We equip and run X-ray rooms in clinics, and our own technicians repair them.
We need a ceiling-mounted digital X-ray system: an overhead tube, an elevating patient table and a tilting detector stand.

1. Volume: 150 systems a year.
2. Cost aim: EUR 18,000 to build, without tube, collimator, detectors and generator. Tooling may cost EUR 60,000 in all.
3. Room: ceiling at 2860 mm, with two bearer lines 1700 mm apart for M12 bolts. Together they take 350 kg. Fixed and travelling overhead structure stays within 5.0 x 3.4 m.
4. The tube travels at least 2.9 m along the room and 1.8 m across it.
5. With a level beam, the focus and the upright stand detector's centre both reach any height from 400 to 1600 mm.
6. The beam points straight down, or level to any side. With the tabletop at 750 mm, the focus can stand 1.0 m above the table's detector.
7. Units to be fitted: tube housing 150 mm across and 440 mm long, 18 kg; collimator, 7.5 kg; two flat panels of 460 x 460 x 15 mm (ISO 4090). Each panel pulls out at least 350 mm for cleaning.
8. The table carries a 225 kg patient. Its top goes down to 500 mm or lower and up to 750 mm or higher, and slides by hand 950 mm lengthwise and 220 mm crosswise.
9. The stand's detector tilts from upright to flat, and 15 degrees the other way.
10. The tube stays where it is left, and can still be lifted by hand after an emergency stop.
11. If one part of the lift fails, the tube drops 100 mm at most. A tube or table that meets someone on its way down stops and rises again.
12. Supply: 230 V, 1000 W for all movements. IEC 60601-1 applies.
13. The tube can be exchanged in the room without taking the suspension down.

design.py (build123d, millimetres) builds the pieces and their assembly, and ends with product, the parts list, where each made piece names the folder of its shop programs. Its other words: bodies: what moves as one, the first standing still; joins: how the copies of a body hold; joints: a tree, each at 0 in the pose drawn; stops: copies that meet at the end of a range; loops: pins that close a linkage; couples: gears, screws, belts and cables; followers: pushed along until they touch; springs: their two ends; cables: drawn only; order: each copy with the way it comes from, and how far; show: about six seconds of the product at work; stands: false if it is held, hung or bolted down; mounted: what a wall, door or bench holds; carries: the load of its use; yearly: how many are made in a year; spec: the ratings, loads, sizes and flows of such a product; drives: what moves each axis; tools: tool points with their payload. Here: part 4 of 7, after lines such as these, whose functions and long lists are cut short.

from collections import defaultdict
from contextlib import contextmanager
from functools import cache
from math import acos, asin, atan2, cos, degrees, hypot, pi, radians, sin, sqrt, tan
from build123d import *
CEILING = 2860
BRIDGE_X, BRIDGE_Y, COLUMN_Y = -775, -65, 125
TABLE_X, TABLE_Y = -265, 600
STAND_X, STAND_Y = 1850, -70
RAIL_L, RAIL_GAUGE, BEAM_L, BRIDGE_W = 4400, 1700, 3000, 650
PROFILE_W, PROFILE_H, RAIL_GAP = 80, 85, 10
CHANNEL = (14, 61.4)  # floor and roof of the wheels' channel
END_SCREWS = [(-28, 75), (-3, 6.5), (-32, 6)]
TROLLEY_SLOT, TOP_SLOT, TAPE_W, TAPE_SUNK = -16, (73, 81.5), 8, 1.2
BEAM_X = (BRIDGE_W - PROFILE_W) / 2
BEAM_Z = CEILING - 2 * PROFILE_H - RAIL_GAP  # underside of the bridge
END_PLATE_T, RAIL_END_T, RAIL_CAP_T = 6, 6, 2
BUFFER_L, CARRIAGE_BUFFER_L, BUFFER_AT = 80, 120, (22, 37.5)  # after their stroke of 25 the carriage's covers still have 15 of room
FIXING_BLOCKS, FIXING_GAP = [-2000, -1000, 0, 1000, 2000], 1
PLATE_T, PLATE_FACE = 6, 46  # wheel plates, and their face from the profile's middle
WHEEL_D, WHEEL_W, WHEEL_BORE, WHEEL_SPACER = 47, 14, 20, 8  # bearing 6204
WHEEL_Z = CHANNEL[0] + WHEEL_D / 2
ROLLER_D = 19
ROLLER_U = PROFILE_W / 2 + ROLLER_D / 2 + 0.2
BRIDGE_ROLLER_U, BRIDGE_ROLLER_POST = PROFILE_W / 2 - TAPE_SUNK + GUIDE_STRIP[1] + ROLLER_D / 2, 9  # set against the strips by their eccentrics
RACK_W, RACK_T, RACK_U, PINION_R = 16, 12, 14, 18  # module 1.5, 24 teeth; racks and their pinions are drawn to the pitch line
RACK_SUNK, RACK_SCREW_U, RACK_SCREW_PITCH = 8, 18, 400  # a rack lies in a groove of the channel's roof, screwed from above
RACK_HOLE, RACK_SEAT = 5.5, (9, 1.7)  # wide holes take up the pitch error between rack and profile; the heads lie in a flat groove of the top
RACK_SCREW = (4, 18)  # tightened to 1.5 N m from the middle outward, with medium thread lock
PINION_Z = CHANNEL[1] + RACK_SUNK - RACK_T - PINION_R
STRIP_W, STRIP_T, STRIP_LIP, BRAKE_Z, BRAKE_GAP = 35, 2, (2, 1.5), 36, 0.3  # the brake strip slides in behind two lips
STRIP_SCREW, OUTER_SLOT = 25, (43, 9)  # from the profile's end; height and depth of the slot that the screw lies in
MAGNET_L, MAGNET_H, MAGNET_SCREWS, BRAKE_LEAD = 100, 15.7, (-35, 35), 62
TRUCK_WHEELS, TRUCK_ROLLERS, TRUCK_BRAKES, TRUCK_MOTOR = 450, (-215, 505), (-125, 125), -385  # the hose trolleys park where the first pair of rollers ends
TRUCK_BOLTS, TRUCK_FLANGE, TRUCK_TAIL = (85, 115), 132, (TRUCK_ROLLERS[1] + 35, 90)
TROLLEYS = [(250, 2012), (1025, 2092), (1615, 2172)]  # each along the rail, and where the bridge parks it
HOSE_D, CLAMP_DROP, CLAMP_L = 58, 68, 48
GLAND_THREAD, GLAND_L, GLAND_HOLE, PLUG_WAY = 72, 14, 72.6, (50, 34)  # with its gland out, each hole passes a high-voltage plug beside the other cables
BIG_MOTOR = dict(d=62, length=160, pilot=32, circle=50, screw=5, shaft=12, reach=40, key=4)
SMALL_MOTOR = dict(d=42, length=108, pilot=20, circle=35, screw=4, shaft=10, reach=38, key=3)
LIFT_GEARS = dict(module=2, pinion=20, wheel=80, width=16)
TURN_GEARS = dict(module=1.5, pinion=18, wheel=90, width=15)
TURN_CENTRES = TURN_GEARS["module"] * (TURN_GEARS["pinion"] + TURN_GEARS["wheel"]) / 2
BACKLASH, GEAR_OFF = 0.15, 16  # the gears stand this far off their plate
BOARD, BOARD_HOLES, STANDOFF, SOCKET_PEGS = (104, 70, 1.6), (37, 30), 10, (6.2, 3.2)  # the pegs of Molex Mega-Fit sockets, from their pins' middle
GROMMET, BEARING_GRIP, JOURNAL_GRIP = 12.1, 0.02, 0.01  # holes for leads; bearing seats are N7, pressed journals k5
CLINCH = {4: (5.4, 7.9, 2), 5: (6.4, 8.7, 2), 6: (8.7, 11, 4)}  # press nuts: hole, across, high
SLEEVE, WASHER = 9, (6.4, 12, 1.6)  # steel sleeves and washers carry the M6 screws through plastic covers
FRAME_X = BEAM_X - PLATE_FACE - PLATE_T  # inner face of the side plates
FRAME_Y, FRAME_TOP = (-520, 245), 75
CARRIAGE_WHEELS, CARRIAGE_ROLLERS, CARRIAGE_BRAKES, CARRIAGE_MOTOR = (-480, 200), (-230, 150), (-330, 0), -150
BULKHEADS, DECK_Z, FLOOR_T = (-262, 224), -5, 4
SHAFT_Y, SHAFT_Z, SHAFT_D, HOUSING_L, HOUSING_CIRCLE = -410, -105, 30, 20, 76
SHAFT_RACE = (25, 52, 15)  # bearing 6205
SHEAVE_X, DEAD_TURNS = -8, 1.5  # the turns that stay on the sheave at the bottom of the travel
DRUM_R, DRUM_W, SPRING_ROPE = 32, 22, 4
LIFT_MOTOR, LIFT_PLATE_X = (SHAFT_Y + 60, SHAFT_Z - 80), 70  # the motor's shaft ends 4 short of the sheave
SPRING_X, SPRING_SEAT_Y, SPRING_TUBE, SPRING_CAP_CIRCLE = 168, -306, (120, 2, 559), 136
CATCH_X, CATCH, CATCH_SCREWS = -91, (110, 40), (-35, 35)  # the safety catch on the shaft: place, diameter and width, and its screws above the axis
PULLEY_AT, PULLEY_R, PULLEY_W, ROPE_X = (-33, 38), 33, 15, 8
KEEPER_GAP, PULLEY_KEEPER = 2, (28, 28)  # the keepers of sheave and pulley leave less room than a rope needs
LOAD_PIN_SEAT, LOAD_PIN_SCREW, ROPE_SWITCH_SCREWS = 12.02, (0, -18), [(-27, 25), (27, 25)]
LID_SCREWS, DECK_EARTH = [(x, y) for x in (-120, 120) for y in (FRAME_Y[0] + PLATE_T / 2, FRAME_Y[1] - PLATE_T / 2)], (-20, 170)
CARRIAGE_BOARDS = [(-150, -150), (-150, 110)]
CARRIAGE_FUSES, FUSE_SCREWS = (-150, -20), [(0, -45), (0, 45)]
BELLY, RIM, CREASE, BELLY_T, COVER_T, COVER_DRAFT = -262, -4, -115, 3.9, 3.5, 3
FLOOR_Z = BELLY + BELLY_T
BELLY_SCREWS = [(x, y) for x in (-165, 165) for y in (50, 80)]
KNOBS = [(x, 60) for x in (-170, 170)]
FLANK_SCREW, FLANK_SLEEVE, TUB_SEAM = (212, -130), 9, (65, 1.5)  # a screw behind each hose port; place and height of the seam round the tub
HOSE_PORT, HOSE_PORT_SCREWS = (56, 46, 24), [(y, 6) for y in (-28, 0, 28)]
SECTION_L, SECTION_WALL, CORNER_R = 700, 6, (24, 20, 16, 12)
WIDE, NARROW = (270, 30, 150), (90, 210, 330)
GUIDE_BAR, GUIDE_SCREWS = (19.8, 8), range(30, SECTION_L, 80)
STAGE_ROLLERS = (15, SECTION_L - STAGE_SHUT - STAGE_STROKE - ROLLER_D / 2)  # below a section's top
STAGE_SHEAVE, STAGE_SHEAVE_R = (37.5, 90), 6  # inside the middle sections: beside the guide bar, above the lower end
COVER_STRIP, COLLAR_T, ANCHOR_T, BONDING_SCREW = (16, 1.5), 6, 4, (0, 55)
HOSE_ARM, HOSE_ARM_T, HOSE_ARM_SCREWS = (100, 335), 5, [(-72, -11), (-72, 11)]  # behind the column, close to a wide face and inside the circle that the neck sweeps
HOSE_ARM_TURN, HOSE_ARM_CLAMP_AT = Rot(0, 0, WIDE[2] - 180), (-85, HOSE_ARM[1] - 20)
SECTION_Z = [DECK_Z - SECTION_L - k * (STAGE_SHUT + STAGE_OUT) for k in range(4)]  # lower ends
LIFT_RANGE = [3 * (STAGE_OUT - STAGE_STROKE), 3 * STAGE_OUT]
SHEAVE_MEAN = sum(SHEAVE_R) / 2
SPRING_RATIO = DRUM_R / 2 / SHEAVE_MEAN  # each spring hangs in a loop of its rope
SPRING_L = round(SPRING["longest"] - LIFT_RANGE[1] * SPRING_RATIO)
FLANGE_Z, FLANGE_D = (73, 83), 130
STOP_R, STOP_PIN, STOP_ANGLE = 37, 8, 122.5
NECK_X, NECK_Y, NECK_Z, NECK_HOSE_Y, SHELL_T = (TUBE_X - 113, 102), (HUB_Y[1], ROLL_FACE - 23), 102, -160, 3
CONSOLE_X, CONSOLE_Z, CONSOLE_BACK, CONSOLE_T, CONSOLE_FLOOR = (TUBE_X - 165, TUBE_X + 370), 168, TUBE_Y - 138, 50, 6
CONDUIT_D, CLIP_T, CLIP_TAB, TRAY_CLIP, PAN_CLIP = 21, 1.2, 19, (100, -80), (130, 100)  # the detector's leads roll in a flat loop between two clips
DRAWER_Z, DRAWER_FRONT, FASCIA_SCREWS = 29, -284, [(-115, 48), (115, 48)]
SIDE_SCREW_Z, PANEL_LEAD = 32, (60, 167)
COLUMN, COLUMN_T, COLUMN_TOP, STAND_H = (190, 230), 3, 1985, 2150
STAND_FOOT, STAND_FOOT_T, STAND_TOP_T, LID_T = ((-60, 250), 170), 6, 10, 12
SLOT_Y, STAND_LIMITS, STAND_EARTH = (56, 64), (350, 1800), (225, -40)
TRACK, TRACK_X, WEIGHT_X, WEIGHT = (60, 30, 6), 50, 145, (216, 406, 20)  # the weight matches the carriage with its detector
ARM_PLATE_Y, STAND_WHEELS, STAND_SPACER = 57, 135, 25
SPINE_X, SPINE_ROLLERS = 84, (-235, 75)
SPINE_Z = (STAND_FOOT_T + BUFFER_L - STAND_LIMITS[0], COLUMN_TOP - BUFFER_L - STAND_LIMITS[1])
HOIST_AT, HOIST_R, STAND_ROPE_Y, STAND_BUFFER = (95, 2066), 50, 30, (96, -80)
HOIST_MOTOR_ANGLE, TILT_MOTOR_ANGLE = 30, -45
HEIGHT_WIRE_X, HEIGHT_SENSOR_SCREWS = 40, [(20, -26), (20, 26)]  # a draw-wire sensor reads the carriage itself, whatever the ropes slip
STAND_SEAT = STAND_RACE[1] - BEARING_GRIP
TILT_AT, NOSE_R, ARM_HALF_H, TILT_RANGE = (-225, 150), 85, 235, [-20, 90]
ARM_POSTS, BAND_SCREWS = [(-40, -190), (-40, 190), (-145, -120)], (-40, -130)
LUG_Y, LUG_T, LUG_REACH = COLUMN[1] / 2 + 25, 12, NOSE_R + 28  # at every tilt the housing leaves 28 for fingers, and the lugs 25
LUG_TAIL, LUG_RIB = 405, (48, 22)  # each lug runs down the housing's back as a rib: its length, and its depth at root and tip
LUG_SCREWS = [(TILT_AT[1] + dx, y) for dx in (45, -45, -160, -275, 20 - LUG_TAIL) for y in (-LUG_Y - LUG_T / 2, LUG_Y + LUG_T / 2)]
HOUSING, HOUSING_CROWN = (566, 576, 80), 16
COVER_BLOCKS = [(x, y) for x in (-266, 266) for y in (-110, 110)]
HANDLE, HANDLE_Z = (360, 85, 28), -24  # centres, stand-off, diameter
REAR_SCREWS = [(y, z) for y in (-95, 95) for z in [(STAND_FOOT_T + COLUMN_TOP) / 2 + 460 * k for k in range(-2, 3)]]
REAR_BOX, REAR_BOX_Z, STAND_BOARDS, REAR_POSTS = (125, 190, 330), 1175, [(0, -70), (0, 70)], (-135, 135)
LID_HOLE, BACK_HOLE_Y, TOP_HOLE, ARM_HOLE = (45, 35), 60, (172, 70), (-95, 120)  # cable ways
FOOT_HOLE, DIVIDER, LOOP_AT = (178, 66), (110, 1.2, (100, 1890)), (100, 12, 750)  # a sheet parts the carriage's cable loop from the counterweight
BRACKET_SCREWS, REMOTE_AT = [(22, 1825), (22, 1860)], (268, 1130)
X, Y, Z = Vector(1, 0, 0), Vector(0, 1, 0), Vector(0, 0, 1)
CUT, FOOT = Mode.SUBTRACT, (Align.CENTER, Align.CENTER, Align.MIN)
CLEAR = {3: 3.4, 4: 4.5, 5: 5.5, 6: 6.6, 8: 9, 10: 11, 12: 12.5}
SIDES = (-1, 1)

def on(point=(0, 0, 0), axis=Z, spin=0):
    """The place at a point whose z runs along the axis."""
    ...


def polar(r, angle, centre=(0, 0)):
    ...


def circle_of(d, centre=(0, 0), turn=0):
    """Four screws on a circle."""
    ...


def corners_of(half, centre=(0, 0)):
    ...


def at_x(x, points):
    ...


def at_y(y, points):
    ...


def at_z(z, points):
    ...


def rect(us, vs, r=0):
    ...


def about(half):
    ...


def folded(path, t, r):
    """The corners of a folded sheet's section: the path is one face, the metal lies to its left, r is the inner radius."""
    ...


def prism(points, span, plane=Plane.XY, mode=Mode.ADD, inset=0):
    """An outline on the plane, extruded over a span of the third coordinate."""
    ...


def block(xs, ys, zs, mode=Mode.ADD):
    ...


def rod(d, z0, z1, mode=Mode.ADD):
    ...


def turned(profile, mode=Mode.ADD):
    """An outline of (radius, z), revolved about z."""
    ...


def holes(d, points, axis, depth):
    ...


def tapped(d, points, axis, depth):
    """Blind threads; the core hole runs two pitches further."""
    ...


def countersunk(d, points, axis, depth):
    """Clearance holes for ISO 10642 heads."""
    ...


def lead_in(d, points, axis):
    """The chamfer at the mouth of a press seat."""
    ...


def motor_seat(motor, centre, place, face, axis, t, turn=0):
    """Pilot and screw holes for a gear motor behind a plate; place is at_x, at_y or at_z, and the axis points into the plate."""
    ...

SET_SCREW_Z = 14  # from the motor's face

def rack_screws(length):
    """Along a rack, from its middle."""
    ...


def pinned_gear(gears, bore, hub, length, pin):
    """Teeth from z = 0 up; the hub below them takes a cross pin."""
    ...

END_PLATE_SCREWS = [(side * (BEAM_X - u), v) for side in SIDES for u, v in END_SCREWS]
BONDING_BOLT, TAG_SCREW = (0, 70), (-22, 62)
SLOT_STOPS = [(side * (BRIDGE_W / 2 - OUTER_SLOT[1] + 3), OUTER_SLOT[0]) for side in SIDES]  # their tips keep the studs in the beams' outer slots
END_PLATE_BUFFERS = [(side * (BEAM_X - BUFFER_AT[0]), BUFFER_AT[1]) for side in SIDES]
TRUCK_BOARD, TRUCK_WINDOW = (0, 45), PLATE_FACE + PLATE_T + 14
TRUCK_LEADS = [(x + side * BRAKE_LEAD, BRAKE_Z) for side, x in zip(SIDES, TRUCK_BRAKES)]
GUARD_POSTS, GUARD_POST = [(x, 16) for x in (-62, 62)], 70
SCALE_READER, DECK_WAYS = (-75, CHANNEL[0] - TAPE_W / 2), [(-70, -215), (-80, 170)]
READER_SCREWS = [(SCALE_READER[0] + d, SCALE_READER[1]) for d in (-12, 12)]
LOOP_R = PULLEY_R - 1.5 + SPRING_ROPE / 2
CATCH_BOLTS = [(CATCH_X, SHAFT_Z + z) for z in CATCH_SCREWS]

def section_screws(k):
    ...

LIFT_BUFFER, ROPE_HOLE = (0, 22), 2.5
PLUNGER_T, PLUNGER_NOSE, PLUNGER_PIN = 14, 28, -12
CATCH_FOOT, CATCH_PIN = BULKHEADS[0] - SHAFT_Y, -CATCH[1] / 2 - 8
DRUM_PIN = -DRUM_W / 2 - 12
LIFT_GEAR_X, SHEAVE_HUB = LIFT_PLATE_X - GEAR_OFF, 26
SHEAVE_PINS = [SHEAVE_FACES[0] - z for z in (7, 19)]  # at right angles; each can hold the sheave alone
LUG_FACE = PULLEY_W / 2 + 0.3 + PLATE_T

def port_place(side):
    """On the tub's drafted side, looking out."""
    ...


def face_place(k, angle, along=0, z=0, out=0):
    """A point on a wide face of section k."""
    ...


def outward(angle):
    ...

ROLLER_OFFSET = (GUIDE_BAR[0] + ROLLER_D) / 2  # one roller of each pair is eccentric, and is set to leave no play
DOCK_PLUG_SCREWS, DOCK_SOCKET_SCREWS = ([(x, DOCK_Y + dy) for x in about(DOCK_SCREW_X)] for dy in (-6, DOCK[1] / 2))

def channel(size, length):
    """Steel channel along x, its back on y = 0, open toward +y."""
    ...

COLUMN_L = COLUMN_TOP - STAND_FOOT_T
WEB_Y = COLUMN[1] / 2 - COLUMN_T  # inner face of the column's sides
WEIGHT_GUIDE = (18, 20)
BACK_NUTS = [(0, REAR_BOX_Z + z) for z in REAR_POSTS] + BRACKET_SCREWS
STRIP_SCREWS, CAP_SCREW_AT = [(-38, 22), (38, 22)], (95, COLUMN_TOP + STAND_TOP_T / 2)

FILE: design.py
def make_stand_track():
    with BuildPart() as track:
        channel(TRACK, COLUMN_L)
    return track.part


def make_weight_guide():
    with BuildPart() as guide:
        Box(*WEIGHT_GUIDE, COLUMN_L, align=FOOT)
        tapped(8, [(0, 0, COLUMN_L)], -Z, 16)
    return guide.part


def make_cable_divider():
    x, t, span = DIVIDER
    with BuildPart() as divider:
        block((x, x + t), about(WEB_Y), span)
    return divider.part


def make_strip_block():
    with BuildPart() as part:
        block((2, 12), about(48), (STAND_FOOT_T, STAND_FOOT_T + 30))
        holes(4, at_x(2, STRIP_SCREWS), X, 10)
    return part.part


def make_front_strip():
    with BuildPart() as part:
        block((0, 2), about(SLOT_Y[0]), (STAND_FOOT_T, COLUMN_TOP + STAND_TOP_T + 3))
        holes(CLEAR[4], at_x(0, STRIP_SCREWS), X, 2)
        holes(CLEAR[4], [(0, y, CAP_SCREW_AT[1]) for y, _ in STRIP_SCREWS], X, 2)
    return part.part


def make_column_back():
    with BuildPart() as back:
        block((0, 3), about(COLUMN[1] / 2 - 1), (STAND_FOOT_T, STAND_H - LID_T))
        holes(CLEAR[5], at_x(0, REAR_SCREWS), X, 3)
        holes(3, at_x(0, [p for y, z in STAND_BOARDS for p in corners_of(BOARD_HOLES, (y, REAR_BOX_Z + z))]), X, 3)
        holes(CLINCH[5][0], at_x(0, BACK_NUTS), X, 3)
        holes(24, [(0, BACK_HOLE_Y, REAR_BOX_Z)], X, 3)  # cable way
    return back.part


TOP_PLATE_SCREWS = [(WEIGHT_X, side * (WEB_Y - WEIGHT_GUIDE[1] / 2)) for side in SIDES]


def make_column_top():
    with BuildPart() as top:
        prism(rect((2, COLUMN[0]), about(COLUMN[1] / 2), 8), (0, STAND_TOP_T))
        prism(rect((HOIST_AT[0] - HOIST_R - 9, HOIST_AT[0] + HOIST_R + 9), about(STAND_ROPE_Y + 9), 8), (0, STAND_TOP_T), mode=CUT)  # the ropes
        holes(CLEAR[8], at_z(0, TOP_PLATE_SCREWS), Z, STAND_TOP_T)
        holes(6, at_z(0, [STAND_BUFFER]), Z, STAND_TOP_T)
        holes(16, at_z(0, [TOP_HOLE]), Z, STAND_TOP_T)  # cable way
        holes(4, at_z(0, HEIGHT_SENSOR_SCREWS), Z, STAND_TOP_T)
        tapped(4, [(2, y, STAND_TOP_T / 2) for y, _ in STRIP_SCREWS], X, 10)
        for side in SIDES:
            tapped(4, [(CAP_SCREW_AT[0] + 40 * (side > 0), side * COLUMN[1] / 2, STAND_TOP_T / 2)], -side * Y, 8)
    return top.part


def stand_seat(centre, side):
    """In a plate from y = 0 to its thickness, for a bearing that comes from that side."""
    holes(STAND_SEAT, at_y(0, [centre]), Y, PLATE_T)
    lead_in(STAND_SEAT, at_y(PLATE_T * (side > 0), [centre]), -side * Y)


def gear_plate_holes(centre, motor, motor_angle):
    """In a plate from y = 0 to its thickness: a flanged bearing 6904, and the motor."""
    stand_seat(centre, 1)
    motor_seat(motor, polar(TURN_CENTRES, motor_angle, centre), at_y, PLATE_T, -Y, PLATE_T)


def hoist_plate(motor):
    """From the shaft's axis down to the column's top."""
    foot = COLUMN_TOP + STAND_TOP_T - HOIST_AT[1]
    crown = [(93, 0, 10), (93, 65, 10), (30, 65, 10)] if motor else [(70, 12, 10), (25, 32, 10)]
    with BuildPart() as plate:
        prism([(-70, foot), (70, foot), *crown, (-25, 32, 10), (-70, 0, 10)], (0, PLATE_T), Plane.XZ)
        if motor:
            gear_plate_holes((0, 0), SMALL_MOTOR, HOIST_MOTOR_ANGLE)
        else:
            stand_seat((0, 0), -1)
    return plate.part


def make_hoist_motor_plate():
    return hoist_plate(True)


def make_hoist_plate():
    return hoist_plate(False)


STAND_GEAR_Y = ARM_PLATE_Y + PLATE_T + GEAR_OFF
STAND_HUB, STAND_SHAFT = 14, 20


def stand_shaft(half, pins, lug_pins=()):
    with BuildPart() as shaft:
        rod(STAND_SHAFT, -half, half)
        chamfer(shaft.edges().filter_by(GeomType.CIRCLE), 1)
        holes(6, [(-15, 0, z) for z in pins], X, 30)
        for z in lug_pins:
            holes(6, [(0, -15, z)], Y, 30)
    return shaft.part


HOIST_PINS = (-STAND_ROPE_Y + 14, STAND_ROPE_Y - 14, STAND_GEAR_Y - STAND_HUB / 2)


def make_hoist_shaft():
    return stand_shaft(STAND_GEAR_Y + TURN_GEARS["width"], HOIST_PINS)


def make_tilt_shaft():
    return stand_shaft(LUG_Y + LUG_T, HOIST_PINS[2:], about(LUG_Y + LUG_T / 2))


def make_stand_gear():
    return pinned_gear(TURN_GEARS, 20, 30, STAND_HUB, 6)


def make_hoist_pulley():
    """The 3 mm rope wedges in a groove of 35 degrees, which grips it up to 2.8 times the slack side's pull."""
    half = lambda r: 1.5 / cos(radians(17.5)) + (r - HOIST_R) * tan(radians(17.5))
    with BuildPart() as pulley:
        turned([(10, -21), (15, -21), (15, -7), (HOIST_R + 3, -7), (HOIST_R + 3, 7), (10, 7)])
        turned([(r, side * half(r)) for side in SIDES for r in (HOIST_R - 2, HOIST_R + 3)[::side]], CUT)
        holes(6, [(-20, 0, -14)], X, 40)
    return pulley.part


def make_stand_cap():
    depth, half = COLUMN[0] + 3, COLUMN[1] / 2 + 1.5
    with BuildPart() as cap:
        prism(folded([(depth, half), (-4, half), (-4, -half), (depth, -half)], 1.5, 12), (COLUMN_TOP, STAND_H - LID_T))
        for side in SIDES:
            holes(CLEAR[4], [(CAP_SCREW_AT[0] + 40 * (side > 0), side * half, CAP_SCREW_AT[1])], -side * Y, 1.5)
    return cap.part


def make_stand_lid():
    depth, half = COLUMN[0] + 3, COLUMN[1] / 2 + 1.5
    with BuildPart() as lid:
        prism([(-4, -half, 13.5), (depth, -half), (depth, half), (-4, half, 13.5)], (0, LID_T))
    return lid.part


def make_wall_bracket():
    """A gusset from the column's back to the wall."""
    with BuildPart() as bracket:
        prism(folded([(0, 36), (0, 0), (170, 0), (170, 36)], 3, 3), (1805, 1880))
        prism([(8, 1805), (171, 1805), (171, 1850), (162, 1850)], (-1, 37), Plane.XZ, CUT)
        holes(CLEAR[5], at_x(0, BRACKET_SCREWS), X, 3)
        holes(CLEAR[8], [(167, 22, 1865)], X, 3)
    return bracket.part


def make_rear_box():
    depth, wide, high = REAR_BOX
    with BuildPart() as box:
        prism(folded([(0, -wide / 2), (depth, -wide / 2), (depth, wide / 2), (0, wide / 2)], 1.5, 3), about(high / 2))
        holes(CLEAR[5], [(depth, 0, z) for z in REAR_POSTS], -X, 1.5)
    return box.part


def make_rear_box_lid():
    depth, wide, _ = REAR_BOX
    with BuildPart() as lid:
        prism([(0, -wide / 2), (depth, -wide / 2, 4.5), (depth, wide / 2, 4.5), (0, wide / 2)], (0, 2))
        holes(GROMMET, [(LID_HOLE[0], side * LID_HOLE[1], 0) for side in SIDES], Z, 2)  # supply and remote leads
    return lid.part

def make_remote_holder():
    """A pocket for the remote's tapering foot, on z = 0."""
    with BuildPart() as holder:
        prism([(-27, -84, 4), (27, -84, 4), (35, -25), (-35, -25)], (0, 30))
        prism([(-24.3, -80), (24.3, -80), (33, -15), (-33, -15)], (3, 27.3), mode=CUT)
        block(about(6), (-90, -70), (8, 30), CUT)
    return holder.part


# ---- Stand: carriage, counterweight and detector housing

WEIGHT_BOLTS = [(0, -150), (0, 150)]


def weight_plate(width, hole):
    with BuildPart() as plate:
        prism(rect(about(width / 2), about(WEIGHT[1] / 2), 4), (0, WEIGHT[2]))
        if hole:
            holes(hole, at_z(0, WEIGHT_BOLTS), Z, WEIGHT[2])
        else:
            countersunk(8, at_z(0, WEIGHT_BOLTS), Z, WEIGHT[2])
        if hole == CLEAR[8]:  # the ropes end in the middle plate
            tapped(6, [(side * STAND_ROPE_Y, WEIGHT[1] / 2, WEIGHT[2] / 2) for side in SIDES], -Y, 14)
    return plate.part


def make_front_weight():
    return weight_plate(WEIGHT[0], None)


def make_middle_weight():
    return weight_plate(2 * (WEB_Y - WEIGHT_GUIDE[1] - 0.5), CLEAR[8])


def make_rear_weight():
    return weight_plate(WEIGHT[0], 8)


BAND_T = 1.5
NOSE_X = TILT_AT[0] - NOSE_R / tan(radians((90 + TILT_RANGE[0]) / 2))
CHIN_X = NOSE_X - 2 * ARM_HALF_H * tan(radians(TILT_RANGE[0]))
BAND = [(-6, ARM_HALF_H), (NOSE_X, ARM_HALF_H, NOSE_R - BAND_T), (CHIN_X, -ARM_HALF_H, 20), (-6, -ARM_HALF_H)]
STAND_WHEEL_AT = [(TRACK_X - side * 0.5, side * STAND_WHEELS) for side in SIDES]


def stand_arm(motor):
    """Runs on its wheels inside the column and reaches out through a slot to the tilt axis."""
    high, (px, pz) = ARM_HALF_H - BAND_T, TILT_AT
    with BuildPart() as arm:
        prism([(SPINE_X, 165), (-28, 165, 4), (-28, high), (px + 10, high, 20), (px - 45, pz + 25, 30), (px - 45, pz - 25, 30), (-150, -high, 8), (-8, -high), (-8, -165), (SPINE_X, -165)], (0, PLATE_T), Plane.XZ)
        prism([(-118, -180, 20), (-65, -180, 20), (-65, -150, 5), (-25, -140, 15), (-25, 150, 15), (-118, 150, 20)], (0, PLATE_T), Plane.XZ, CUT)
        if motor:
            gear_plate_holes(TILT_AT, BIG_MOTOR, TILT_MOTOR_ANGLE)
        else:  # the motor goes in through this arm
            stand_seat(TILT_AT, -1)
            holes(BIG_MOTOR["d"] + 8, at_y(0, [polar(TURN_CENTRES, TILT_MOTOR_ANGLE, TILT_AT)]), Y, PLATE_T)
        holes(CLEAR[12], at_y(0, STAND_WHEEL_AT), Y, PLATE_T)
        holes(5, at_y(0, ARM_POSTS), Y, PLATE_T)
        for side in SIDES:
            tapped(3, [(x, PLATE_T / 2, side * high) for x in BAND_SCREWS], -side * Z, 8)
    return arm.part


def make_stand_arm():
    return stand_arm(False)


def make_stand_motor_arm():
    return stand_arm(True)


SPINE_ROLLER_Y = WEB_Y - ROLLER_D / 2 - 0.1


def make_carriage_spine():
    """Joins the two arms, carries the side rollers and meets the buffers."""
    with BuildPart() as spine:
        prism(rect(about(WEB_Y - 2), SPINE_Z, 4), (0, PLATE_T), Plane.YZ)
        prism(rect(about(40), (SPINE_Z[0] + 40, SPINE_Z[1] - 40), 15), (0, PLATE_T), Plane.YZ, CUT)
        holes(6, [(0, side * SPINE_ROLLER_Y, z) for side in SIDES for z in SPINE_ROLLERS], X, PLATE_T)
    return spine.part


def make_rope_bar():
    with BuildPart() as bar:
        block(about(15), about(ARM_PLATE_Y), (0, 10))
        holes(6, [(0, side * STAND_ROPE_Y, 0) for side in SIDES], Z, 10)
        holes(4, [(HEIGHT_WIRE_X + HOIST_R - HOIST_AT[0], 0, 0)], Z, 10)
    return bar.part


def make_arm_band():
    with BuildPart() as band:
        prism(folded(BAND, BAND_T, 0), about(COLUMN[1] / 2 - 2), Plane.XZ)
        for side in SIDES:
            holes(CLEAR[3], [(x, y * (ARM_PLATE_Y + PLATE_T / 2), side * ARM_HALF_H) for x in BAND_SCREWS for y in SIDES], -side * Z, BAND_T)
    return band.part


def make_arm_side():
    with BuildPart() as side:
        prism([(*p[:2], p[2] + BAND_T) if len(p) > 2 else p for p in BAND], (0, 2), Plane.XZ)
        holes(24, at_y(0, [TILT_AT]), Y, 2)
        holes(GROMMET, at_y(0, [ARM_HOLE]), Y, 2)  # the detector's lead
        holes(CLEAR[5], at_y(0, ARM_POSTS), Y, 2)
    return side.part


def make_tilt_lug():
    """From the tilt axis to the housing's back, toward -x, and down it toward -y."""
    root, tip = (depth - LUG_REACH for depth in LUG_RIB)
    with BuildPart() as lug:
        prism([(-LUG_REACH, -LUG_TAIL), (tip, -LUG_TAIL, 8), (root, -70, 40), (-20, -20, 20), (22, -20, 16), (22, 20, 16), (-20, 20, 20), (tip, 58, 4), (-LUG_REACH, 58)], (0, LUG_T))
        rod(20, 0, LUG_T, CUT)
        holes(6, [(0, -25, LUG_T / 2)], Y, 50)
        tapped(6, [(-LUG_REACH, x - TILT_AT[1], LUG_T / 2) for x, y in LUG_SCREWS if y > 0], X, 14)
    return lug.part


def make_housing_back():
    """Behind the detector box, with a flange for the handle."""
    with BuildPart() as back:
        prism(folded([(276, 0), (-280, 0), (-280, -44)], 3, 3), about(277), Plane.YZ)
        holes(CLEAR[6], at_z(0, LUG_SCREWS), -Z, 3)
        holes(CLEAR[4], at_z(0, COVER_BLOCKS), -Z, 3)
        holes(20, at_z(0, [PANEL_LEAD]), -Z, 3)
        holes(9, at_z(0, DOCK_SOCKET_SCREWS), -Z, 3)
        holes(CLEAR[8], [(side * HANDLE[0] / 2, -280, HANDLE_Z) for side in SIDES], Y, 3)
    return back.part


@cache
def housing_body(wall=0):
    """The detector housing with its arched top and bottom and two chin rests; it runs on past the open side and the rim."""
    (high, wide, deep), slope = HOUSING, tan(radians(COVER_DRAFT))
    r = ((wide / 2) ** 2 + HOUSING_CROWN ** 2) / (2 * HOUSING_CROWN)
    with BuildPart() as body:
        prism([(-wide / 2 - 60, -20), (wide / 2 + 20 * slope, -20), (wide / 2 - deep * slope, deep), (-wide / 2 - 60, deep)], about(400), Plane.YZ, inset=wall)
        for side in SIDES:
            with Locations((side * (high / 2 + HOUSING_CROWN - r), 0, -20)):
                Cone(r + 20 * slope - wall, r - (deep + 10) * slope - wall, deep + 30, align=FOOT, rotation=(0, 0, 90), mode=Mode.INTERSECT)
        fillet([e for e in body.edges() if e.center().Z > 0 and e.center().Y > -wide / 2 - 30], 11 - wall)
        with Locations(*[(side * (high / 2 + HOUSING_CROWN + 44), 0, deep + 50) for side in SIDES]):
            Sphere(84 + wall, mode=CUT)
        fillet([e for f in body.faces().filter_by(GeomType.SPHERE) for e in f.edges()], 8 - wall)
    return body.part


def make_housing_cover():
    with BuildPart() as cover:
        add(housing_body())
        add(housing_body(COVER_T), mode=CUT)
        block(about(400), (-HOUSING[1] / 2, 400), (-3, 100), Mode.INTERSECT)
    return cover.part


def make_cover_block():
    with BuildPart() as part:
        Box(16, 30, HOUSING[2] - COVER_T, align=FOOT)
        tapped(4, [(0, 0, 0)], Z, 12)
    return part.part


def make_stand_fascia():
    with BuildPart() as fascia:
        prism(rect(about(HOUSING[0] / 2 - 10), (1, HOUSING[2] - 10), 4), (DRAWER_FRONT - 2, DRAWER_FRONT), Plane.XZ)
        holes(CLEAR[4], at_y(DRAWER_FRONT, FASCIA_SCREWS), -Y, 2)
    return fascia.part


HANDLE_BEND, DRAWER_HANDLE = 56, (50, 12, 10)  # the drawer's: reach, width of its bar, thickness


def make_stand_handle():
    """A bow on z = 0, tapped at both ends."""
    centres, reach, d = HANDLE
    with BuildPart() as handle:
        with BuildLine() as path:
            FilletPolyline((-centres / 2, 0, 0), (-centres / 2, 0, reach), (centres / 2, 0, reach), (centres / 2, 0, 0), radius=HANDLE_BEND)
        with BuildSketch(Plane.XY.shift_origin((-centres / 2, 0, 0))):
            Circle(d / 2)
        sweep(path=path.line)
        tapped(8, [(x, 0, 0) for x in about(centres / 2)], Z, 18)
    return handle.part


def make_drawer_handle():
    """A flat bow on z = 0, whose legs lean in at 45 degrees."""
    (reach, wide, t), screw = DRAWER_HANDLE, FASCIA_SCREWS[1][0]
    foot, knee = screw + wide / 2, 14
    with BuildPart() as handle:
        prism(folded([(foot, 0), (foot, knee), (foot + knee - reach, reach), (reach - knee - foot, reach), (-foot, knee), (-foot, 0)], wide, 6), about(t / 2), Plane.XZ)
        tapped(4, [(x, 0, 0) for x in about(screw)], Z, 9)
    return handle.part


# ---- Putting it together: each copy's place, its body, its joins and its step, in the order of assembly
# Screws and studs without a lock nut are fitted with medium-strength thread locker.

placed, bodies, plans = defaultdict(list), defaultdict(list, room=[]), [[]]
joins, joints, couples, loops, springs, stops, drives, cables = [], [], [], [], [], [], [], []
here = [(Location(), "room")]
HOME = Location()


@contextmanager
def within(frame=HOME, body=None):
    """Places and ways are given in this frame, and copies belong to this body."""
    here.append((here[-1][0] * frame, body or here[-1][1]))
    yield
    here.pop()


def point(p):
    return [round(v, 3) for v in (here[-1][0] * Pos(p)).position]


def heading(v):
    return [round(c, 5) for c in ((here[-1][0] * Pos(v)).position - here[-1][0].position).normalized()]


@contextmanager
def group(name, way, travel=0):
    """Built aside, then brought in as one."""
    plans.append([])
    yield
    steps = plans.pop()
    name = f"{name} {1 + sum(step.get('group', '').startswith(name) for plan in plans for step in plan)}"
    plans[-1] += [{"group": name, "steps": steps}, {"put": ["@" + name], **approach(way, travel)}]


def approach(way, travel):
    """One straight move, or a list of them from the place outward."""
    if isinstance(way, list):
        return {"path": [[round(c * move.length, 2) for c in heading(move)] for move in way]}
    return {"from": heading(way), "travel": travel}


def put(piece, *spots, way=None, travel=40, body=None, together=False, join=()):
    """Copies of a piece; each comes from the way given, or down its own z. join is (kind, other copies)."""
    names = []
    for spot in spots or [HOME]:
        placed[piece].append(here[-1][0] * spot)
        names.append(name := f"{piece}-{len(placed[piece])}")
        bodies[body or here[-1][1]].append(name)
        joins.extend([name, other, join[0]] for other in join[1:])
        if together:
            plans[-1][-1]["put"].append(name)
        else:
            plans[-1].append({"put": [name], **approach(way or Plane(spot).z_dir, travel)})
    return names if len(names) > 1 else names[0]


def screws(kind, d, length, points, axis, reach=3):
    """Heads at the points, looking along the axis."""
    return put(f"{kind} screw M{d}x{length}", *[on(p, axis) for p in points], travel=length + reach)


def joint(name, kind, parent, child, at, axis, limits=None, **more):
    joints.append({"name": name, "type": kind, "on": parent, "moves": child, "at": point(at), "axis": heading(axis), **({"range": [round(v, 2) for v in limits]} if limits else {}), **more})


def drive(name, motor, rated, peak, speed):
    drives.append({"joint": name, "by": motor, "rated": rated, "peak": peak, "speed": speed, "brake": True})


def fit_collar(piece, size, place, shaft_d, travel):
    with within(place):
        put(piece, travel=travel)
        screws("Set", 6, 6, [(shaft_d / 2 + 6, 0, size[2] / 2)], X)


def fit_grommets(wall, t, points, axis):
    put(f"Grommet {t}", *[on(p, axis) for p in points], travel=t + 4, join=("snap", wall))


def fit_clinch_nuts(sheet, d, points, axis):
    put(f"Clinch nut M{d}", *[on(p, axis) for p in points], travel=3, join=("press", sheet))


def fit_conduit_clip(sheet, t, place):
    with within(place):
        fit_clinch_nuts(sheet, 4, [(0, CLIP_TAB, -t)], -Z)
        put("Conduit clip")
        screws("Button", 4, 8, [(0, CLIP_TAB, 2 * CLIP_T)], Z)


def fit_hose_gland(place):
    with within(place):
        put("Hose gland", travel=GLAND_L + 3)
        put("Gland nut", on((0, 0, -SHELL_T), -Z), travel=GLAND_L)


def fit_earth(at, spin=0):
    """A bolt of its own, on bare metal."""
    put("Earth tag", Pos(at) * Rot(0, 0, spin), travel=10)
    put("Earth washer", Pos(Vector(at) + Z * 1.7), travel=10)
    screws("Button", 6, 8, [Vector(at) + Z * 2.4], Z)


def fit_rope_studs(points, axis):
    """Screwed into tapped holes, each with a jam nut."""
    for p in points:
        with within(on(p, axis)), group("rope stud", Z, 15):
            put("Rope stud")
            put("Lock nut M6", way=-Z, travel=22)


def fit_brake(piece, place, kind, d, length, t, way=Z, travel=8):
    """A bar magnet on a wall of that thickness."""
    with within(place):
        put(piece, way=way, travel=travel)
        screws(kind, d, length, [(x, 0, -t) for x in MAGNET_SCREWS], -Z)


def fit_board(place):
    """A drive board on four posts, with a pad that leads its heat into the wall."""
    with within(place):
        put("Board post", *[Pos(p) for p in corners_of(BOARD_HOLES)], travel=10)
        with group("board", Z, 10):
            put("Heat pad", on((0, 0, STANDOFF), -Z), join=("glue", put("Drive board", Pos(0, 0, STANDOFF))))
        screws("Button", 3, 6, at_z(STANDOFF + BOARD[2], corners_of(BOARD_HOLES)), Z)


def fit_fuses(place, length):
    with within(place):
        put("Fuse block")
        screws("Button", 4, length, at_z(2, FUSE_SCREWS), Z, 40)


def fit_wheel(place, kind="Wheel", spacer=WHEEL_SPACER):
    """The place lies on the plate's outer face and looks out."""
    with within(place * Pos(0, 0, WHEEL_W + spacer) * Rot(180, 0, 0)):
        with group("wheel", -Z, 30):
            axle = put("Wheel axle" if kind == "Wheel" else "Stand axle")
            put("Wheel", travel=70, join=("press", axle))
            put(f"{kind} spacer", Pos(0, 0, WHEEL_W), travel=55)
        put("Lock nut M12", Pos(0, 0, WHEEL_W + spacer + PLATE_T), travel=18)


def fit_motor(kind, size, place, name, pinion, t=PLATE_T, spin=0, reach=4):
    """A gear motor behind a plate, with its pinion on a hinge of its own. Gives the motor's two copies and the pinion's."""
    with within(place):
        joint(name, "hinge", here[-1][1], name, (0, 0, 0), Z)
        motor = [put(kind, way=-Z, travel=size["reach"] + reach), put(f"{kind} shaft", Rot(0, 0, spin), body=name, together=True)]
        screws("Sunk", size["screw"], 12 if size is SMALL_MOTOR else 16, at_z(t, circle_of(size["circle"])), Z)
        with within(Rot(0, 0, spin), name):
            wheel = put(pinion, travel=size["reach"])
            screws("Set", 5, 6, [(size["shaft"] / 2 + 6, 0, SET_SCREW_Z)], X)
    return motor, wheel


def meshing(gears, place, centre):
    """The spin at which a pinion at that place meshes with the wheel about the centre."""
    toward = (place.inverse() * Pos(centre)).position
    angle = degrees(atan2(-toward.Y, -toward.X))
    return angle + 180 + (180 + angle * gears["wheel"]) / gears["pinion"]


def gear_couple(name, driven, gears, pinion, wheel, sense):
    couples.append({"follows": name, "drive": driven, "ratio": -sense * gears["wheel"] / gears["pinion"], "between": [pinion, wheel]})


def rack_couple(name, driven, pinion, rack, sense):
    couples.append({"follows": name, "drive": driven, "ratio": round(sense * degrees(1 / PINION_R), 3), "between": [pinion, rack], "unit": True})


def fit_bearing(kind, place, shaft_body, way=None, travel=20, housing=None, shaft=None):
    outer = put(f"{kind} bearing outer", place, way=way, travel=travel, join=("press", housing) if housing else ())
    return outer, put(f"{kind} bearing inner", place, body=shaft_body, together=True, join=("press", shaft) if shaft else ())


def fit_profile(kind, piece, length, with_rack):
    """A rail or beam with its brake strip, and the rack in the channel's roof."""
    part, toothed = put(piece), None
    put(f"{kind} brake strip", way=X, travel=length)
    screws("Button", 4, 35, [(STRIP_SCREW - length / 2, OUTER_SLOT[1] - PROFILE_W / 2, OUTER_SLOT[0])], -Y)
    if with_rack:
        toothed = put(f"{kind} rack", on((0, RACK_U, CHANNEL[1] + RACK_SUNK), -Z), way=[-Z * (RACK_SUNK + 2), Y * 40])
        screws("Low head", *RACK_SCREW, [(x, RACK_SCREW_U, PROFILE_H - RACK_SEAT[1]) for x in rack_screws(length - 20)], Z)
    return part, toothed


RAIL_FRAMES = [Pos(0, side * RAIL_GAUGE / 2, CEILING - PROFILE_H) * Rot(0, 0, 90 + 90 * side) for side in SIDES]
TRUCK_FRAMES = [Pos(BRIDGE_X, 0, 0) * frame for frame in RAIL_FRAMES]
BRIDGE, CARRIAGE = Pos(BRIDGE_X, BRIDGE_Y, BEAM_Z), Pos(BRIDGE_X, COLUMN_Y, BEAM_Z)
HEAD = CARRIAGE * Pos(0, 0, SECTION_Z[3] - FLANGE_Z[1])
TABLE, STAND = Pos(TABLE_X, TABLE_Y, 0), Pos(STAND_X, STAND_Y, 0)
BRIDGE_END = RAIL_L / 2 - BUFFER_L - TRUCK_WHEELS - WHEEL_D / 2
BRIDGE_RANGE = [side * BRIDGE_END - BRIDGE_X for side in SIDES]
CARRIAGE_RANGE = [BRIDGE_Y - COLUMN_Y + side * (BEAM_L / 2 - CARRIAGE_BUFFER_L - WHEEL_D / 2) - y for side, y in zip(SIDES, CARRIAGE_WHEELS)]
SECTION_BODIES = ["carriage", "second section", "third section", "fourth section"]
BEAM_CLAMP_Y, HOSE_ARM_CLAMP = 130, on((20 - CLAMP_DROP - HOSE_ARM[0], *HOSE_ARM_CLAMP_AT), X, -55)


def fit_rails_and_bridge():
    for frame, far in zip(RAIL_FRAMES, (False, True)):
        with within(frame):
            rail, rack = fit_profile("Rail", "Ceiling rail", RAIL_L, far)
            if far:
                put("Guide strip", *[on((0, side * (PROFILE_W / 2 - TAPE_SUNK), CHANNEL[0] - TAPE_W / 2), side * Y) for side in SIDES], travel=5, join=("glue", rail))
            for x in sorted(FIXING_BLOCKS):
                put("Fixing block", Pos(x, 0, TOP_SLOT[1] - 8), way=X, travel=RAIL_L / 2 - x + 60)
    with within(body="bridge"), group("bridge", -X, RAIL_L / 2 + BRIDGE_X + TRUCK_TAIL[0] + 40):
        for side in SIDES:
            with group("beam", side * X, 20), within(BRIDGE * Pos(side * BEAM_X, 0, 0) * Rot(0, 0, 90 * side)):
                beam, beam_rack = fit_profile("Beam", "Bridge beam", BEAM_L, side > 0)
                for y in SIDES:
                    along = side * (y * (RAIL_GAUGE / 2 - sum(TRUCK_BOLTS) / 2) - BRIDGE_Y)
                    put("Truck nut", Pos(along, 0, TOP_SLOT[1] - 8), way=X * y * side, travel=900)
                if side > 0:
                    put("Scale tape", on((0, PROFILE_W / 2 - TAPE_SUNK, CHANNEL[0] - TAPE_W / 2), Y), travel=5, join=("glue", beam))
                    with within(on((BEAM_CLAMP_Y - BRIDGE_Y, -PROFILE_W / 2, OUTER_SLOT[0]), Y)), group("beam clamp", X, BEAM_L / 2):
                        put("Slot stud")
                        put("Hose clamp", Pos(0, 0, 20 - CLAMP_DROP) * Rot(0, 0, 90), way=-Z, travel=12)
        for frame, far in zip(TRUCK_FRAMES, (False, True)):
            with within(frame):
                with group("truck", Z, 20):
                    truck = put("Truck")
                    for x in about(TRUCK_WHEELS):
                        fit_wheel(on((x, PLATE_FACE, WHEEL_Z), -Y))
                    if far:  # this rail alone guides, brakes and drives; the near truck's wheels float 4 mm either way in their channel
                        rollers = [(x, y) for x in TRUCK_ROLLERS for y in about(BRIDGE_ROLLER_U)]
                        put("Roller lug", *[Pos(x, 0, PLATE_T - RAIL_GAP) for x in TRUCK_ROLLERS], way=-Y, join=("weld", truck))
                        put("Bridge roller", *[Pos(p) for p in at_z(PLATE_T - RAIL_GAP, rollers)], way=-Y, travel=20)
                        screws("Sunk", 6, 16, at_z(-RAIL_GAP, rollers), -Z)
                        fit_grommets(truck, PLATE_T, at_y(PLATE_FACE + PLATE_T, TRUCK_LEADS), Y)
                        for x in TRUCK_BRAKES:
                            fit_brake("Travel brake", on((x, PLATE_FACE, BRAKE_Z), -Y), "Button", 5, 12, PLATE_T)
                        motor, pinion = fit_motor("Travel motor", BIG_MOTOR, on((-TRUCK_MOTOR, PLATE_FACE + PLATE_T, PINION_Z), -Y, 90), "bridge pinion", "Travel pinion")
                        with within(Pos(0, PLATE_FACE + PLATE_T, 0)):
                            fit_board(on(at_y(0, [TRUCK_BOARD])[0], Y))
                            put("Guard post", *[on(p, Y) for p in at_y(0, GUARD_POSTS)], travel=10)
                            put("Board guard", way=Y, travel=80)
                            screws("Button", 5, 8, at_y(GUARD_POST + 1.5, GUARD_POSTS), Y)
                bolts = [(side * BEAM_X, y) for side in SIDES for y in TRUCK_BOLTS]  # in the beams' slots, so that the trucks are set to the rails
                put("Lock washer", *[Pos(p) for p in at_z(PLATE_T - RAIL_GAP, bolts)], travel=5)
                screws("Cap", 8, 20, at_z(PLATE_T - RAIL_GAP + 2.5, bolts), Z)
    joint("bridge", "slide", "room", "bridge", BRIDGE.position, X, BRIDGE_RANGE, after={"carriage": 940})  # the tube passes behind the stand
    rack_couple("bridge pinion", "bridge", pinion, rack, -1)
    drive("bridge", motor, 450, 900, 185)
    for k, (x, parked) in enumerate(TROLLEYS, 1):  # each trolley is towed once its loop of hose is taut; here they follow in proportion
        with within(Pos(x, RAIL_GAUGE / 2 - TROLLEY_SLOT, CEILING - PROFILE_H), f"trolley {k}"), group("trolley", X, RAIL_L / 2 - x + 40):
            put("Hose trolley")
            put("Hose clamp", Pos(0, 0, -CLAMP_DROP) * Rot(0, 0, 90), way=-Z, travel=12)
            ratio = (parked - x) / BRIDGE_RANGE[1]
            joint(f"trolley {k}", "slide", "room", f"trolley {k}", (0, 0, 0), X, [ratio * v for v in BRIDGE_RANGE])
            couples.append({"follows": f"trolley {k}", "drive": "bridge", "ratio": round(ratio, 4), "cable": True})
    for frame in RAIL_FRAMES:
        for side, piece in zip(SIDES, ("Left rail end", "Right rail end")):
            with within(frame * Pos(side * RAIL_L / 2, 0, 0)):
                with group("rail end", side * X, BUFFER_L + 10):
                    end = put(piece)
                    put("Buffer", on((0, *BUFFER_AT), -side * X), travel=10)
                screws("Sunk", 5, 16, at_x(side * RAIL_END_T, END_SCREWS), side * X)
                put("Rail cap", on((side * RAIL_END_T, 0, PROFILE_H / 2), side * X), travel=10, join=("glue", end))
    return beam_rack


def fit_carriage_frame():
    """The weldment."""
    deck = put("Carriage deck", Pos(0, 0, DECK_Z))
    walls = [put(piece, Pos(0, y, 0), way=-Z, join=("weld", deck)) for piece, y in zip(("Front bulkhead", "Rear bulkhead"), BULKHEADS)]
    put("Lift motor plate", Pos(LIFT_PLATE_X, 0, 0), way=-Y, join=("weld", walls[0]))
    put("Rope keeper", Pos(0, 0, SHAFT_Z), way=-Y, join=("weld", walls[0]))
    for x in about(SPRING_X):
        tube = put("Spring tube", on((x, SPRING_SEAT_Y, SHAFT_Z), Y), travel=SPRING_TUBE[2] + 10, join=("weld", *walls))
        put("Spring seat", on((x, SPRING_SEAT_Y, SHAFT_Z), -Y), join=("weld", tube))
    with group("floor", -Z, 40):
        fit_clinch_nuts(put("Carriage floor", Pos(0, 0, FLOOR_Z), join=("weld", *walls)), 6, at_z(FLOOR_Z + FLOOR_T, BELLY_SCREWS), Z)
    lugs = put("Pulley lug", *[Pos(x, *PULLEY_AT) for x in (-LUG_FACE, LUG_FACE - PLATE_T)], join=("weld", deck))
    sides = [put(piece, Pos(side * FRAME_X, 0, 0), way=side * X, join=("weld", deck, *walls)) for side, piece in zip(SIDES, ("Carriage left side", "Carriage right side"))]
    put("Carriage cross bar", Pos(0, FRAME_Y[0], 0), Pos(0, FRAME_Y[1] - PLATE_T, 0), join=("weld", *sides))
    fit_grommets(sides[1], PLATE_T, [(FRAME_X, y + BRAKE_LEAD, BRAKE_Z) for y in CARRIAGE_BRAKES], -X)
    return lugs


@contextmanager
def pulley_at(name, place, way):
    """The place lies in the pulley's middle; its axle is fitted inside this block."""
    with within(place):
        joint(name, "hinge", here[-1][1], name, (0, 0, 0), Z)
        with within(Pos(0, 0, -PULLEY_W / 2), name), group("pulley", way, 80):
            put("Pulley bush", join=("press", put("Rope pulley")))
        yield


def fit_balancer(lugs):
    axis = on((0, SHAFT_Y, SHAFT_Z), X)
    for x in about(SPRING_X):  # the spring ropes' fixed ends, which set the force
        with within(on((x, SPRING_SEAT_Y - PLATE_T, SHAFT_Z + LOOP_R), -Y)):
            put("Rope terminal", travel=85)
            put("Lock nut M10", travel=20)
    with within(axis), group("balancer shaft", [Vector(SHAFT_Y - LIFT_MOTOR[0], SHAFT_Z - LIFT_MOTOR[1]) / 8, -X * 300]):
        with within(body="sheave"):
            shaft = put("Balancer shaft")
            sheave = put("Sheave", Pos(0, 0, SHEAVE_X), way=-Z, travel=300)
            gear = put("Lift gear", on((0, 0, LIFT_GEAR_X), -Z), way=Z, travel=220)
            put("Safety catch", Pos(0, 0, CATCH_X), way=-Z, travel=200, body="carriage")
            catch = put("Safety catch hub", Pos(0, 0, CATCH_X), together=True)
            for hub, z in ((sheave, SHEAVE_X + SHEAVE_PINS[0]), (gear, LIFT_GEAR_X + 10), (catch, CATCH_X + CATCH_PIN)):
                put("Spring pin 8x50", on((-25, 0, z), X), way=-X, travel=55, join=("press", hub, shaft))
            put("Spring pin 8x50", on((0, -25, SHEAVE_X + SHEAVE_PINS[1]), Y), way=-Y, travel=55, join=("press", sheave, shaft))
            for side in SIDES:
                with within(on((0, 0, side * SPRING_X), side * Z)):
                    drum = put("Spring drum", travel=100)
                    put("Spring pin 8x50", on((-25, 0, DRUM_PIN), X), travel=55, join=("press", drum, shaft))
        for side in SIDES:
            with within(on((0, 0, side * FRAME_X), -side * Z)), group("housing", -Z, 25):
                fit_bearing("Shaft", Pos(0, 0, HOUSING_L - SHAFT_RACE[2]), "sheave", housing=put("Bearing housing"), shaft=shaft)
    for side in SIDES:
        screws("Sunk", 6, 16, at_x(side * (FRAME_X + PLATE_T), circle_of(HOUSING_CIRCLE, (SHAFT_Y, SHAFT_Z))), side * X)
    put("Cap screw M8x20", *[on(p, Y) for p in at_y(BULKHEADS[0] + PLATE_T, CATCH_BOLTS)], way=[Y * 30, -X * CATCH_X, Y * 200, -Z * 260])  # through the telescope's opening
    joint("sheave", "hinge", "carriage", "sheave", axis.position, X)
    couples.append({"follows": "sheave", "drive": "lift", "ratio": round(degrees(1 / SHEAVE_MEAN), 4), "cable": True})  # the spiral's mean radius
    for side, hand in zip(SIDES, ("left", "right")):
        name = f"{hand} plunger"
        with within(on((side * SPRING_X, SPRING_SEAT_Y, SHAFT_Z), Y)):
            spring = put("Balance spring", travel=SPRING_TUBE[2] + 10)
            springs.append({"copy": spring, "from": ["carriage", point((0, 0, 0))], "to": [name, point((0, 0, SPRING_L))]})
            with within(Pos(0, 0, SPRING_L), name), group("plunger", Z, 200):
                joint(name, "slide", "carriage", name, (0, 0, 0), Z, [v * SPRING_RATIO for v in LIFT_RANGE])
                plunger = put("Spring plunger")
                with pulley_at(f"{hand} pulley", on((0, 0, PLUNGER_PIN), X), Y):
                    put("Dowel 12x60", Pos(0, 0, -30), travel=80, join=("press", plunger))
            put("Spring cap", Pos(0, 0, SPRING_TUBE[2]))
            screws("Cap", 8, 35, at_z(SPRING_TUBE[2] + PLATE_T, circle_of(SPRING_CAP_CIRCLE)), Z)
        couples.append({"follows": name, "drive": "sheave", "ratio": round(radians(DRUM_R / 2), 4), "cable": True})  # the rope winds onto its drum
    with pulley_at("rope pulley", on((0, *PULLEY_AT), X), Y):
        put("Load pin", travel=50)
        screws("Button", 4, 10, at_z(LUG_FACE + 5, [LOAD_PIN_SCREW]), Z)
        put("Spring pin 6x30", Pos(*PULLEY_KEEPER, -15), travel=35, join=("press", *lugs))
    put("Rope switch", Pos(0, 0, DECK_Z + PLATE_T), way=Y)
    screws("Button", 4, 8, at_z(DECK_Z + PLATE_T + 3, ROPE_SWITCH_SCREWS), Z)
    couples.append({"follows": "rope pulley", "drive": "lift", "ratio": round(degrees(1 / PULLEY_R), 4), "cable": True})
    return gear

def fit_telescope():
    """Each section comes down into the one round it."""
    for k, (piece, body) in enumerate(zip(("First", "Second", "Third", "Fourth"), SECTION_BODIES)):
        with within(Pos(0, 0, SECTION_Z[k]), body), group("section", Z, SECTION_L + 200):
            section = put(f"{piece} section")
            for angle in WIDE:
                if k:
                    for side, roller in zip(SIDES, ("Track roller", "Eccentric roller")):
                        put(roller, *[on(face_place(k, angle, side * ROLLER_OFFSET, SECTION_L - z), outward(angle)) for z in STAGE_ROLLERS], travel=8)
                if k < 3:
                    put("Guide bar", Pos(face_place(k, angle, out=-SECTION_WALL)) * Rot(0, 0, angle + 90), travel=SECTION_L + 10)
                    screws("Sunk", 5, 12, [face_place(k, angle, 0, z, -COVER_STRIP[1]) for z in GUIDE_SCREWS], outward(angle))
                    put("Screw cover strip", Pos(face_place(k, angle)) * Rot(0, 0, angle + 90), way=outward(angle), travel=10, join=("glue", section))
            if k in (1, 2):
                put("Stage sheave", on(face_place(k, WIDE[1], *STAGE_SHEAVE, -SECTION_WALL), -outward(WIDE[1])), travel=8)
            if k == 3:
                screws("Sunk", 4, 8, [face_place(k, WIDE[2], *BONDING_SCREW)], outward(WIDE[2]))
                with within(Pos(0, 0, SECTION_L)), group("anchor", Z, 30):
                    put("Rope anchor")
                    put("Rope stud", *[Pos(x, 0, ANCHOR_T) for x in about(ROPE_X)], travel=15)
                    put("Lock nut M6", *[on((x, 0, 0), -Z, 30) for x in about(ROPE_X)], travel=12)
                screws("Button", 6, 20, at_z(SECTION_L + ANCHOR_T, section_screws(k)), Z)
        if k < 3:
            with within(Pos(0, 0, SECTION_Z[k]), body):
                put(f"{piece} collar", way=-Z)
                screws("Button", 6, 20, at_z(-COLLAR_T, section_screws(k)), -Z)
        if k in (1, 2):
            joint(body, "slide", "carriage", body, (0, 0, SECTION_Z[k]), Z, [v * k / 3 for v in LIFT_RANGE])
            couples.append({"follows": body, "drive": "lift", "ratio": k / 3, "cable": True})
    for k, piece in ((2, "Third rope tab"), (1, "Second rope tab")):
        with within(Pos(0, 0, SECTION_Z[k] + SECTION_L), SECTION_BODIES[k]):
            put(piece)
            screws("Button", 6, 20, at_z(ANCHOR_T, section_screws(k)[:1]), Z)
    joint("lift", "slide", "carriage", body, (0, 0, SECTION_Z[3]), Z, LIFT_RANGE, after={"carriage": -600})  # the tube comes down in front of the table


def fit_carriage(rack):
    with within(CARRIAGE, "carriage"):
        with group("carriage", Y, BEAM_L / 2 + BRIDGE_Y - COLUMN_Y + 600):
            lugs = fit_carriage_frame()
            place = on((LIFT_PLATE_X + PLATE_T, *LIFT_MOTOR), -X)
            motor, pinion = fit_motor("Lift motor", BIG_MOTOR, place, "lift pinion", "Lift pinion", spin=meshing(LIFT_GEARS, place, (0, SHAFT_Y, SHAFT_Z)))
            gear_couple("lift pinion", "sheave", LIFT_GEARS, pinion, fit_balancer(lugs), -1)
            drive("lift", motor, 750, 1500, 110)
            put("Buffer", on((*LIFT_BUFFER, DECK_Z), -Z), travel=10)
            with group("telescope", -Z, 300):
                fit_telescope()
            screws("Cap", 6, 20, at_z(DECK_Z + PLATE_T, section_screws(0)), Z)
            motor, pinion = fit_motor("Travel motor", BIG_MOTOR, on((FRAME_X, CARRIAGE_MOTOR, PINION_Z), X, -90), "carriage pinion", "Travel pinion")
            for side, piece in zip(SIDES, ("Tyred roller", "Track roller")):  # the right beam guides, brakes and drives; tyres on the left take up the gauge
                for y, roller in zip(CARRIAGE_WHEELS, CARRIAGE_ROLLERS):
                    fit_wheel(on((side * (FRAME_X + PLATE_T), y, WHEEL_Z), side * X))
                    put(piece, Pos(side * (BEAM_X - ROLLER_U), roller, DECK_Z + PLATE_T), travel=8)
            for y in CARRIAGE_BRAKES:
                fit_brake("Travel brake", on((FRAME_X + PLATE_T, y, BRAKE_Z), X), "Button", 5, 12, PLATE_T)
            put("Scale reader", on((FRAME_X + PLATE_T, *SCALE_READER), X), travel=10)
            screws("Button", 3, 10, at_x(FRAME_X, READER_SCREWS), -X)
            for centre in CARRIAGE_BOARDS:
                fit_board(Pos(*centre, DECK_Z + PLATE_T))
            fit_fuses(Pos(*CARRIAGE_FUSES, DECK_Z + PLATE_T), 8)
            fit_earth((*DECK_EARTH, DECK_Z + PLATE_T), 180)
            put("Carriage lid", Pos(0, 0, FRAME_TOP))
            screws("Button", 3, 8, at_z(FRAME_TOP + 1.5, LID_SCREWS), Z)
        joint("carriage", "slide", "bridge", "carriage", (0, 0, WHEEL_Z), Y, CARRIAGE_RANGE)
        rack_couple("carriage pinion", "carriage", pinion, rack, 1)
        drive("carriage", motor, 450, 900, 185)
        with group("cover", -Z, 1250):
            cover = put("Carriage cover")
            for hand in SIDES:
                with within(port_place(hand)):
                    put("Port block", HOME, Rot(0, 0, 180), join=("glue", cover))
                    with group("hose port", Z, 20):
                        put("Hose port")
                        fit_hose_gland(Pos(0, 0, HOSE_PORT[2]))
                    for side in SIDES:
                        screws("Button", 3, 10, at_x(side * HOSE_PORT[0], HOSE_PORT_SCREWS), side * X)
        put("Belly sleeve", *[Pos(p) for p in at_z(BELLY, BELLY_SCREWS)], way=-Z, travel=8)
        put("Washer M6", *[on(p, -Z) for p in at_z(BELLY, BELLY_SCREWS)], travel=8)
        screws("Button", 6, 16, at_z(BELLY - WASHER[2], BELLY_SCREWS), -Z)
        for side in SIDES:
            with within(on((side * (FRAME_X + PLATE_T), *FLANK_SCREW), side * X)):
                put("Flank sleeve", travel=12)
                put("Washer M6", Pos(0, 0, FLANK_SLEEVE), travel=8)
                screws("Button", 6, 16, [(0, 0, FLANK_SLEEVE + WASHER[2])], Z)
        for y, spin in zip(FRAME_Y, (0, 180)):
            with within(Pos(0, y, 0) * Rot(0, 0, spin) * Pos(0, -0.1, 0)):
                put("End panel", way=-Y, travel=70)
                put("Cover knob", *[on(p, -Y) for p in at_y(-COVER_T, KNOBS)], travel=14)
        with within(Pos(0, 0, SECTION_Z[2] - COLLAR_T) * HOSE_ARM_TURN, SECTION_BODIES[2]):
            with group("hose arm", -X, 60):
                put("Hose arm")
                put("Hose clamp", HOSE_ARM_CLAMP, way=-X, travel=10)
                screws("Button", 6, 16, at_x(HOSE_ARM_T - HOSE_ARM[0], [HOSE_ARM_CLAMP_AT]), X)
            screws("Button", 6, 12, at_z(-HOSE_ARM_T, HOSE_ARM_SCREWS), -Z)
    for spin in (0, 180):
        with within(BRIDGE * Rot(0, 0, spin) * Pos(0, BEAM_L / 2, 0), "bridge"):
            with group("end plate", Y, CARRIAGE_BUFFER_L + 10):
                put("Bridge end plate")
                put("Carriage buffer", *[on(p, -Y) for p in at_y(0, END_PLATE_BUFFERS)], travel=10)
            screws("Button", 5, 16, at_y(END_PLATE_T, END_PLATE_SCREWS), Y)
            screws("Cap", 8, 10, at_y(END_PLATE_T, [BONDING_BOLT]), Y)  # for the room's potential equalisation
            screws("Button", 4, 8, at_y(END_PLATE_T, [TAG_SCREW]), Y)
            screws("Cap", 5, 12, at_y(END_PLATE_T, SLOT_STOPS), Y)


SWIVEL_TURN = 180 - 2 * degrees(asin(STOP_PIN / 2 / STOP_R))
SWIVEL_RANGE = [STOP_ANGLE - 90 + side * SWIVEL_TURN for side in SIDES]
CONSOLE = on((0, CONSOLE_BACK, 0), -Y)
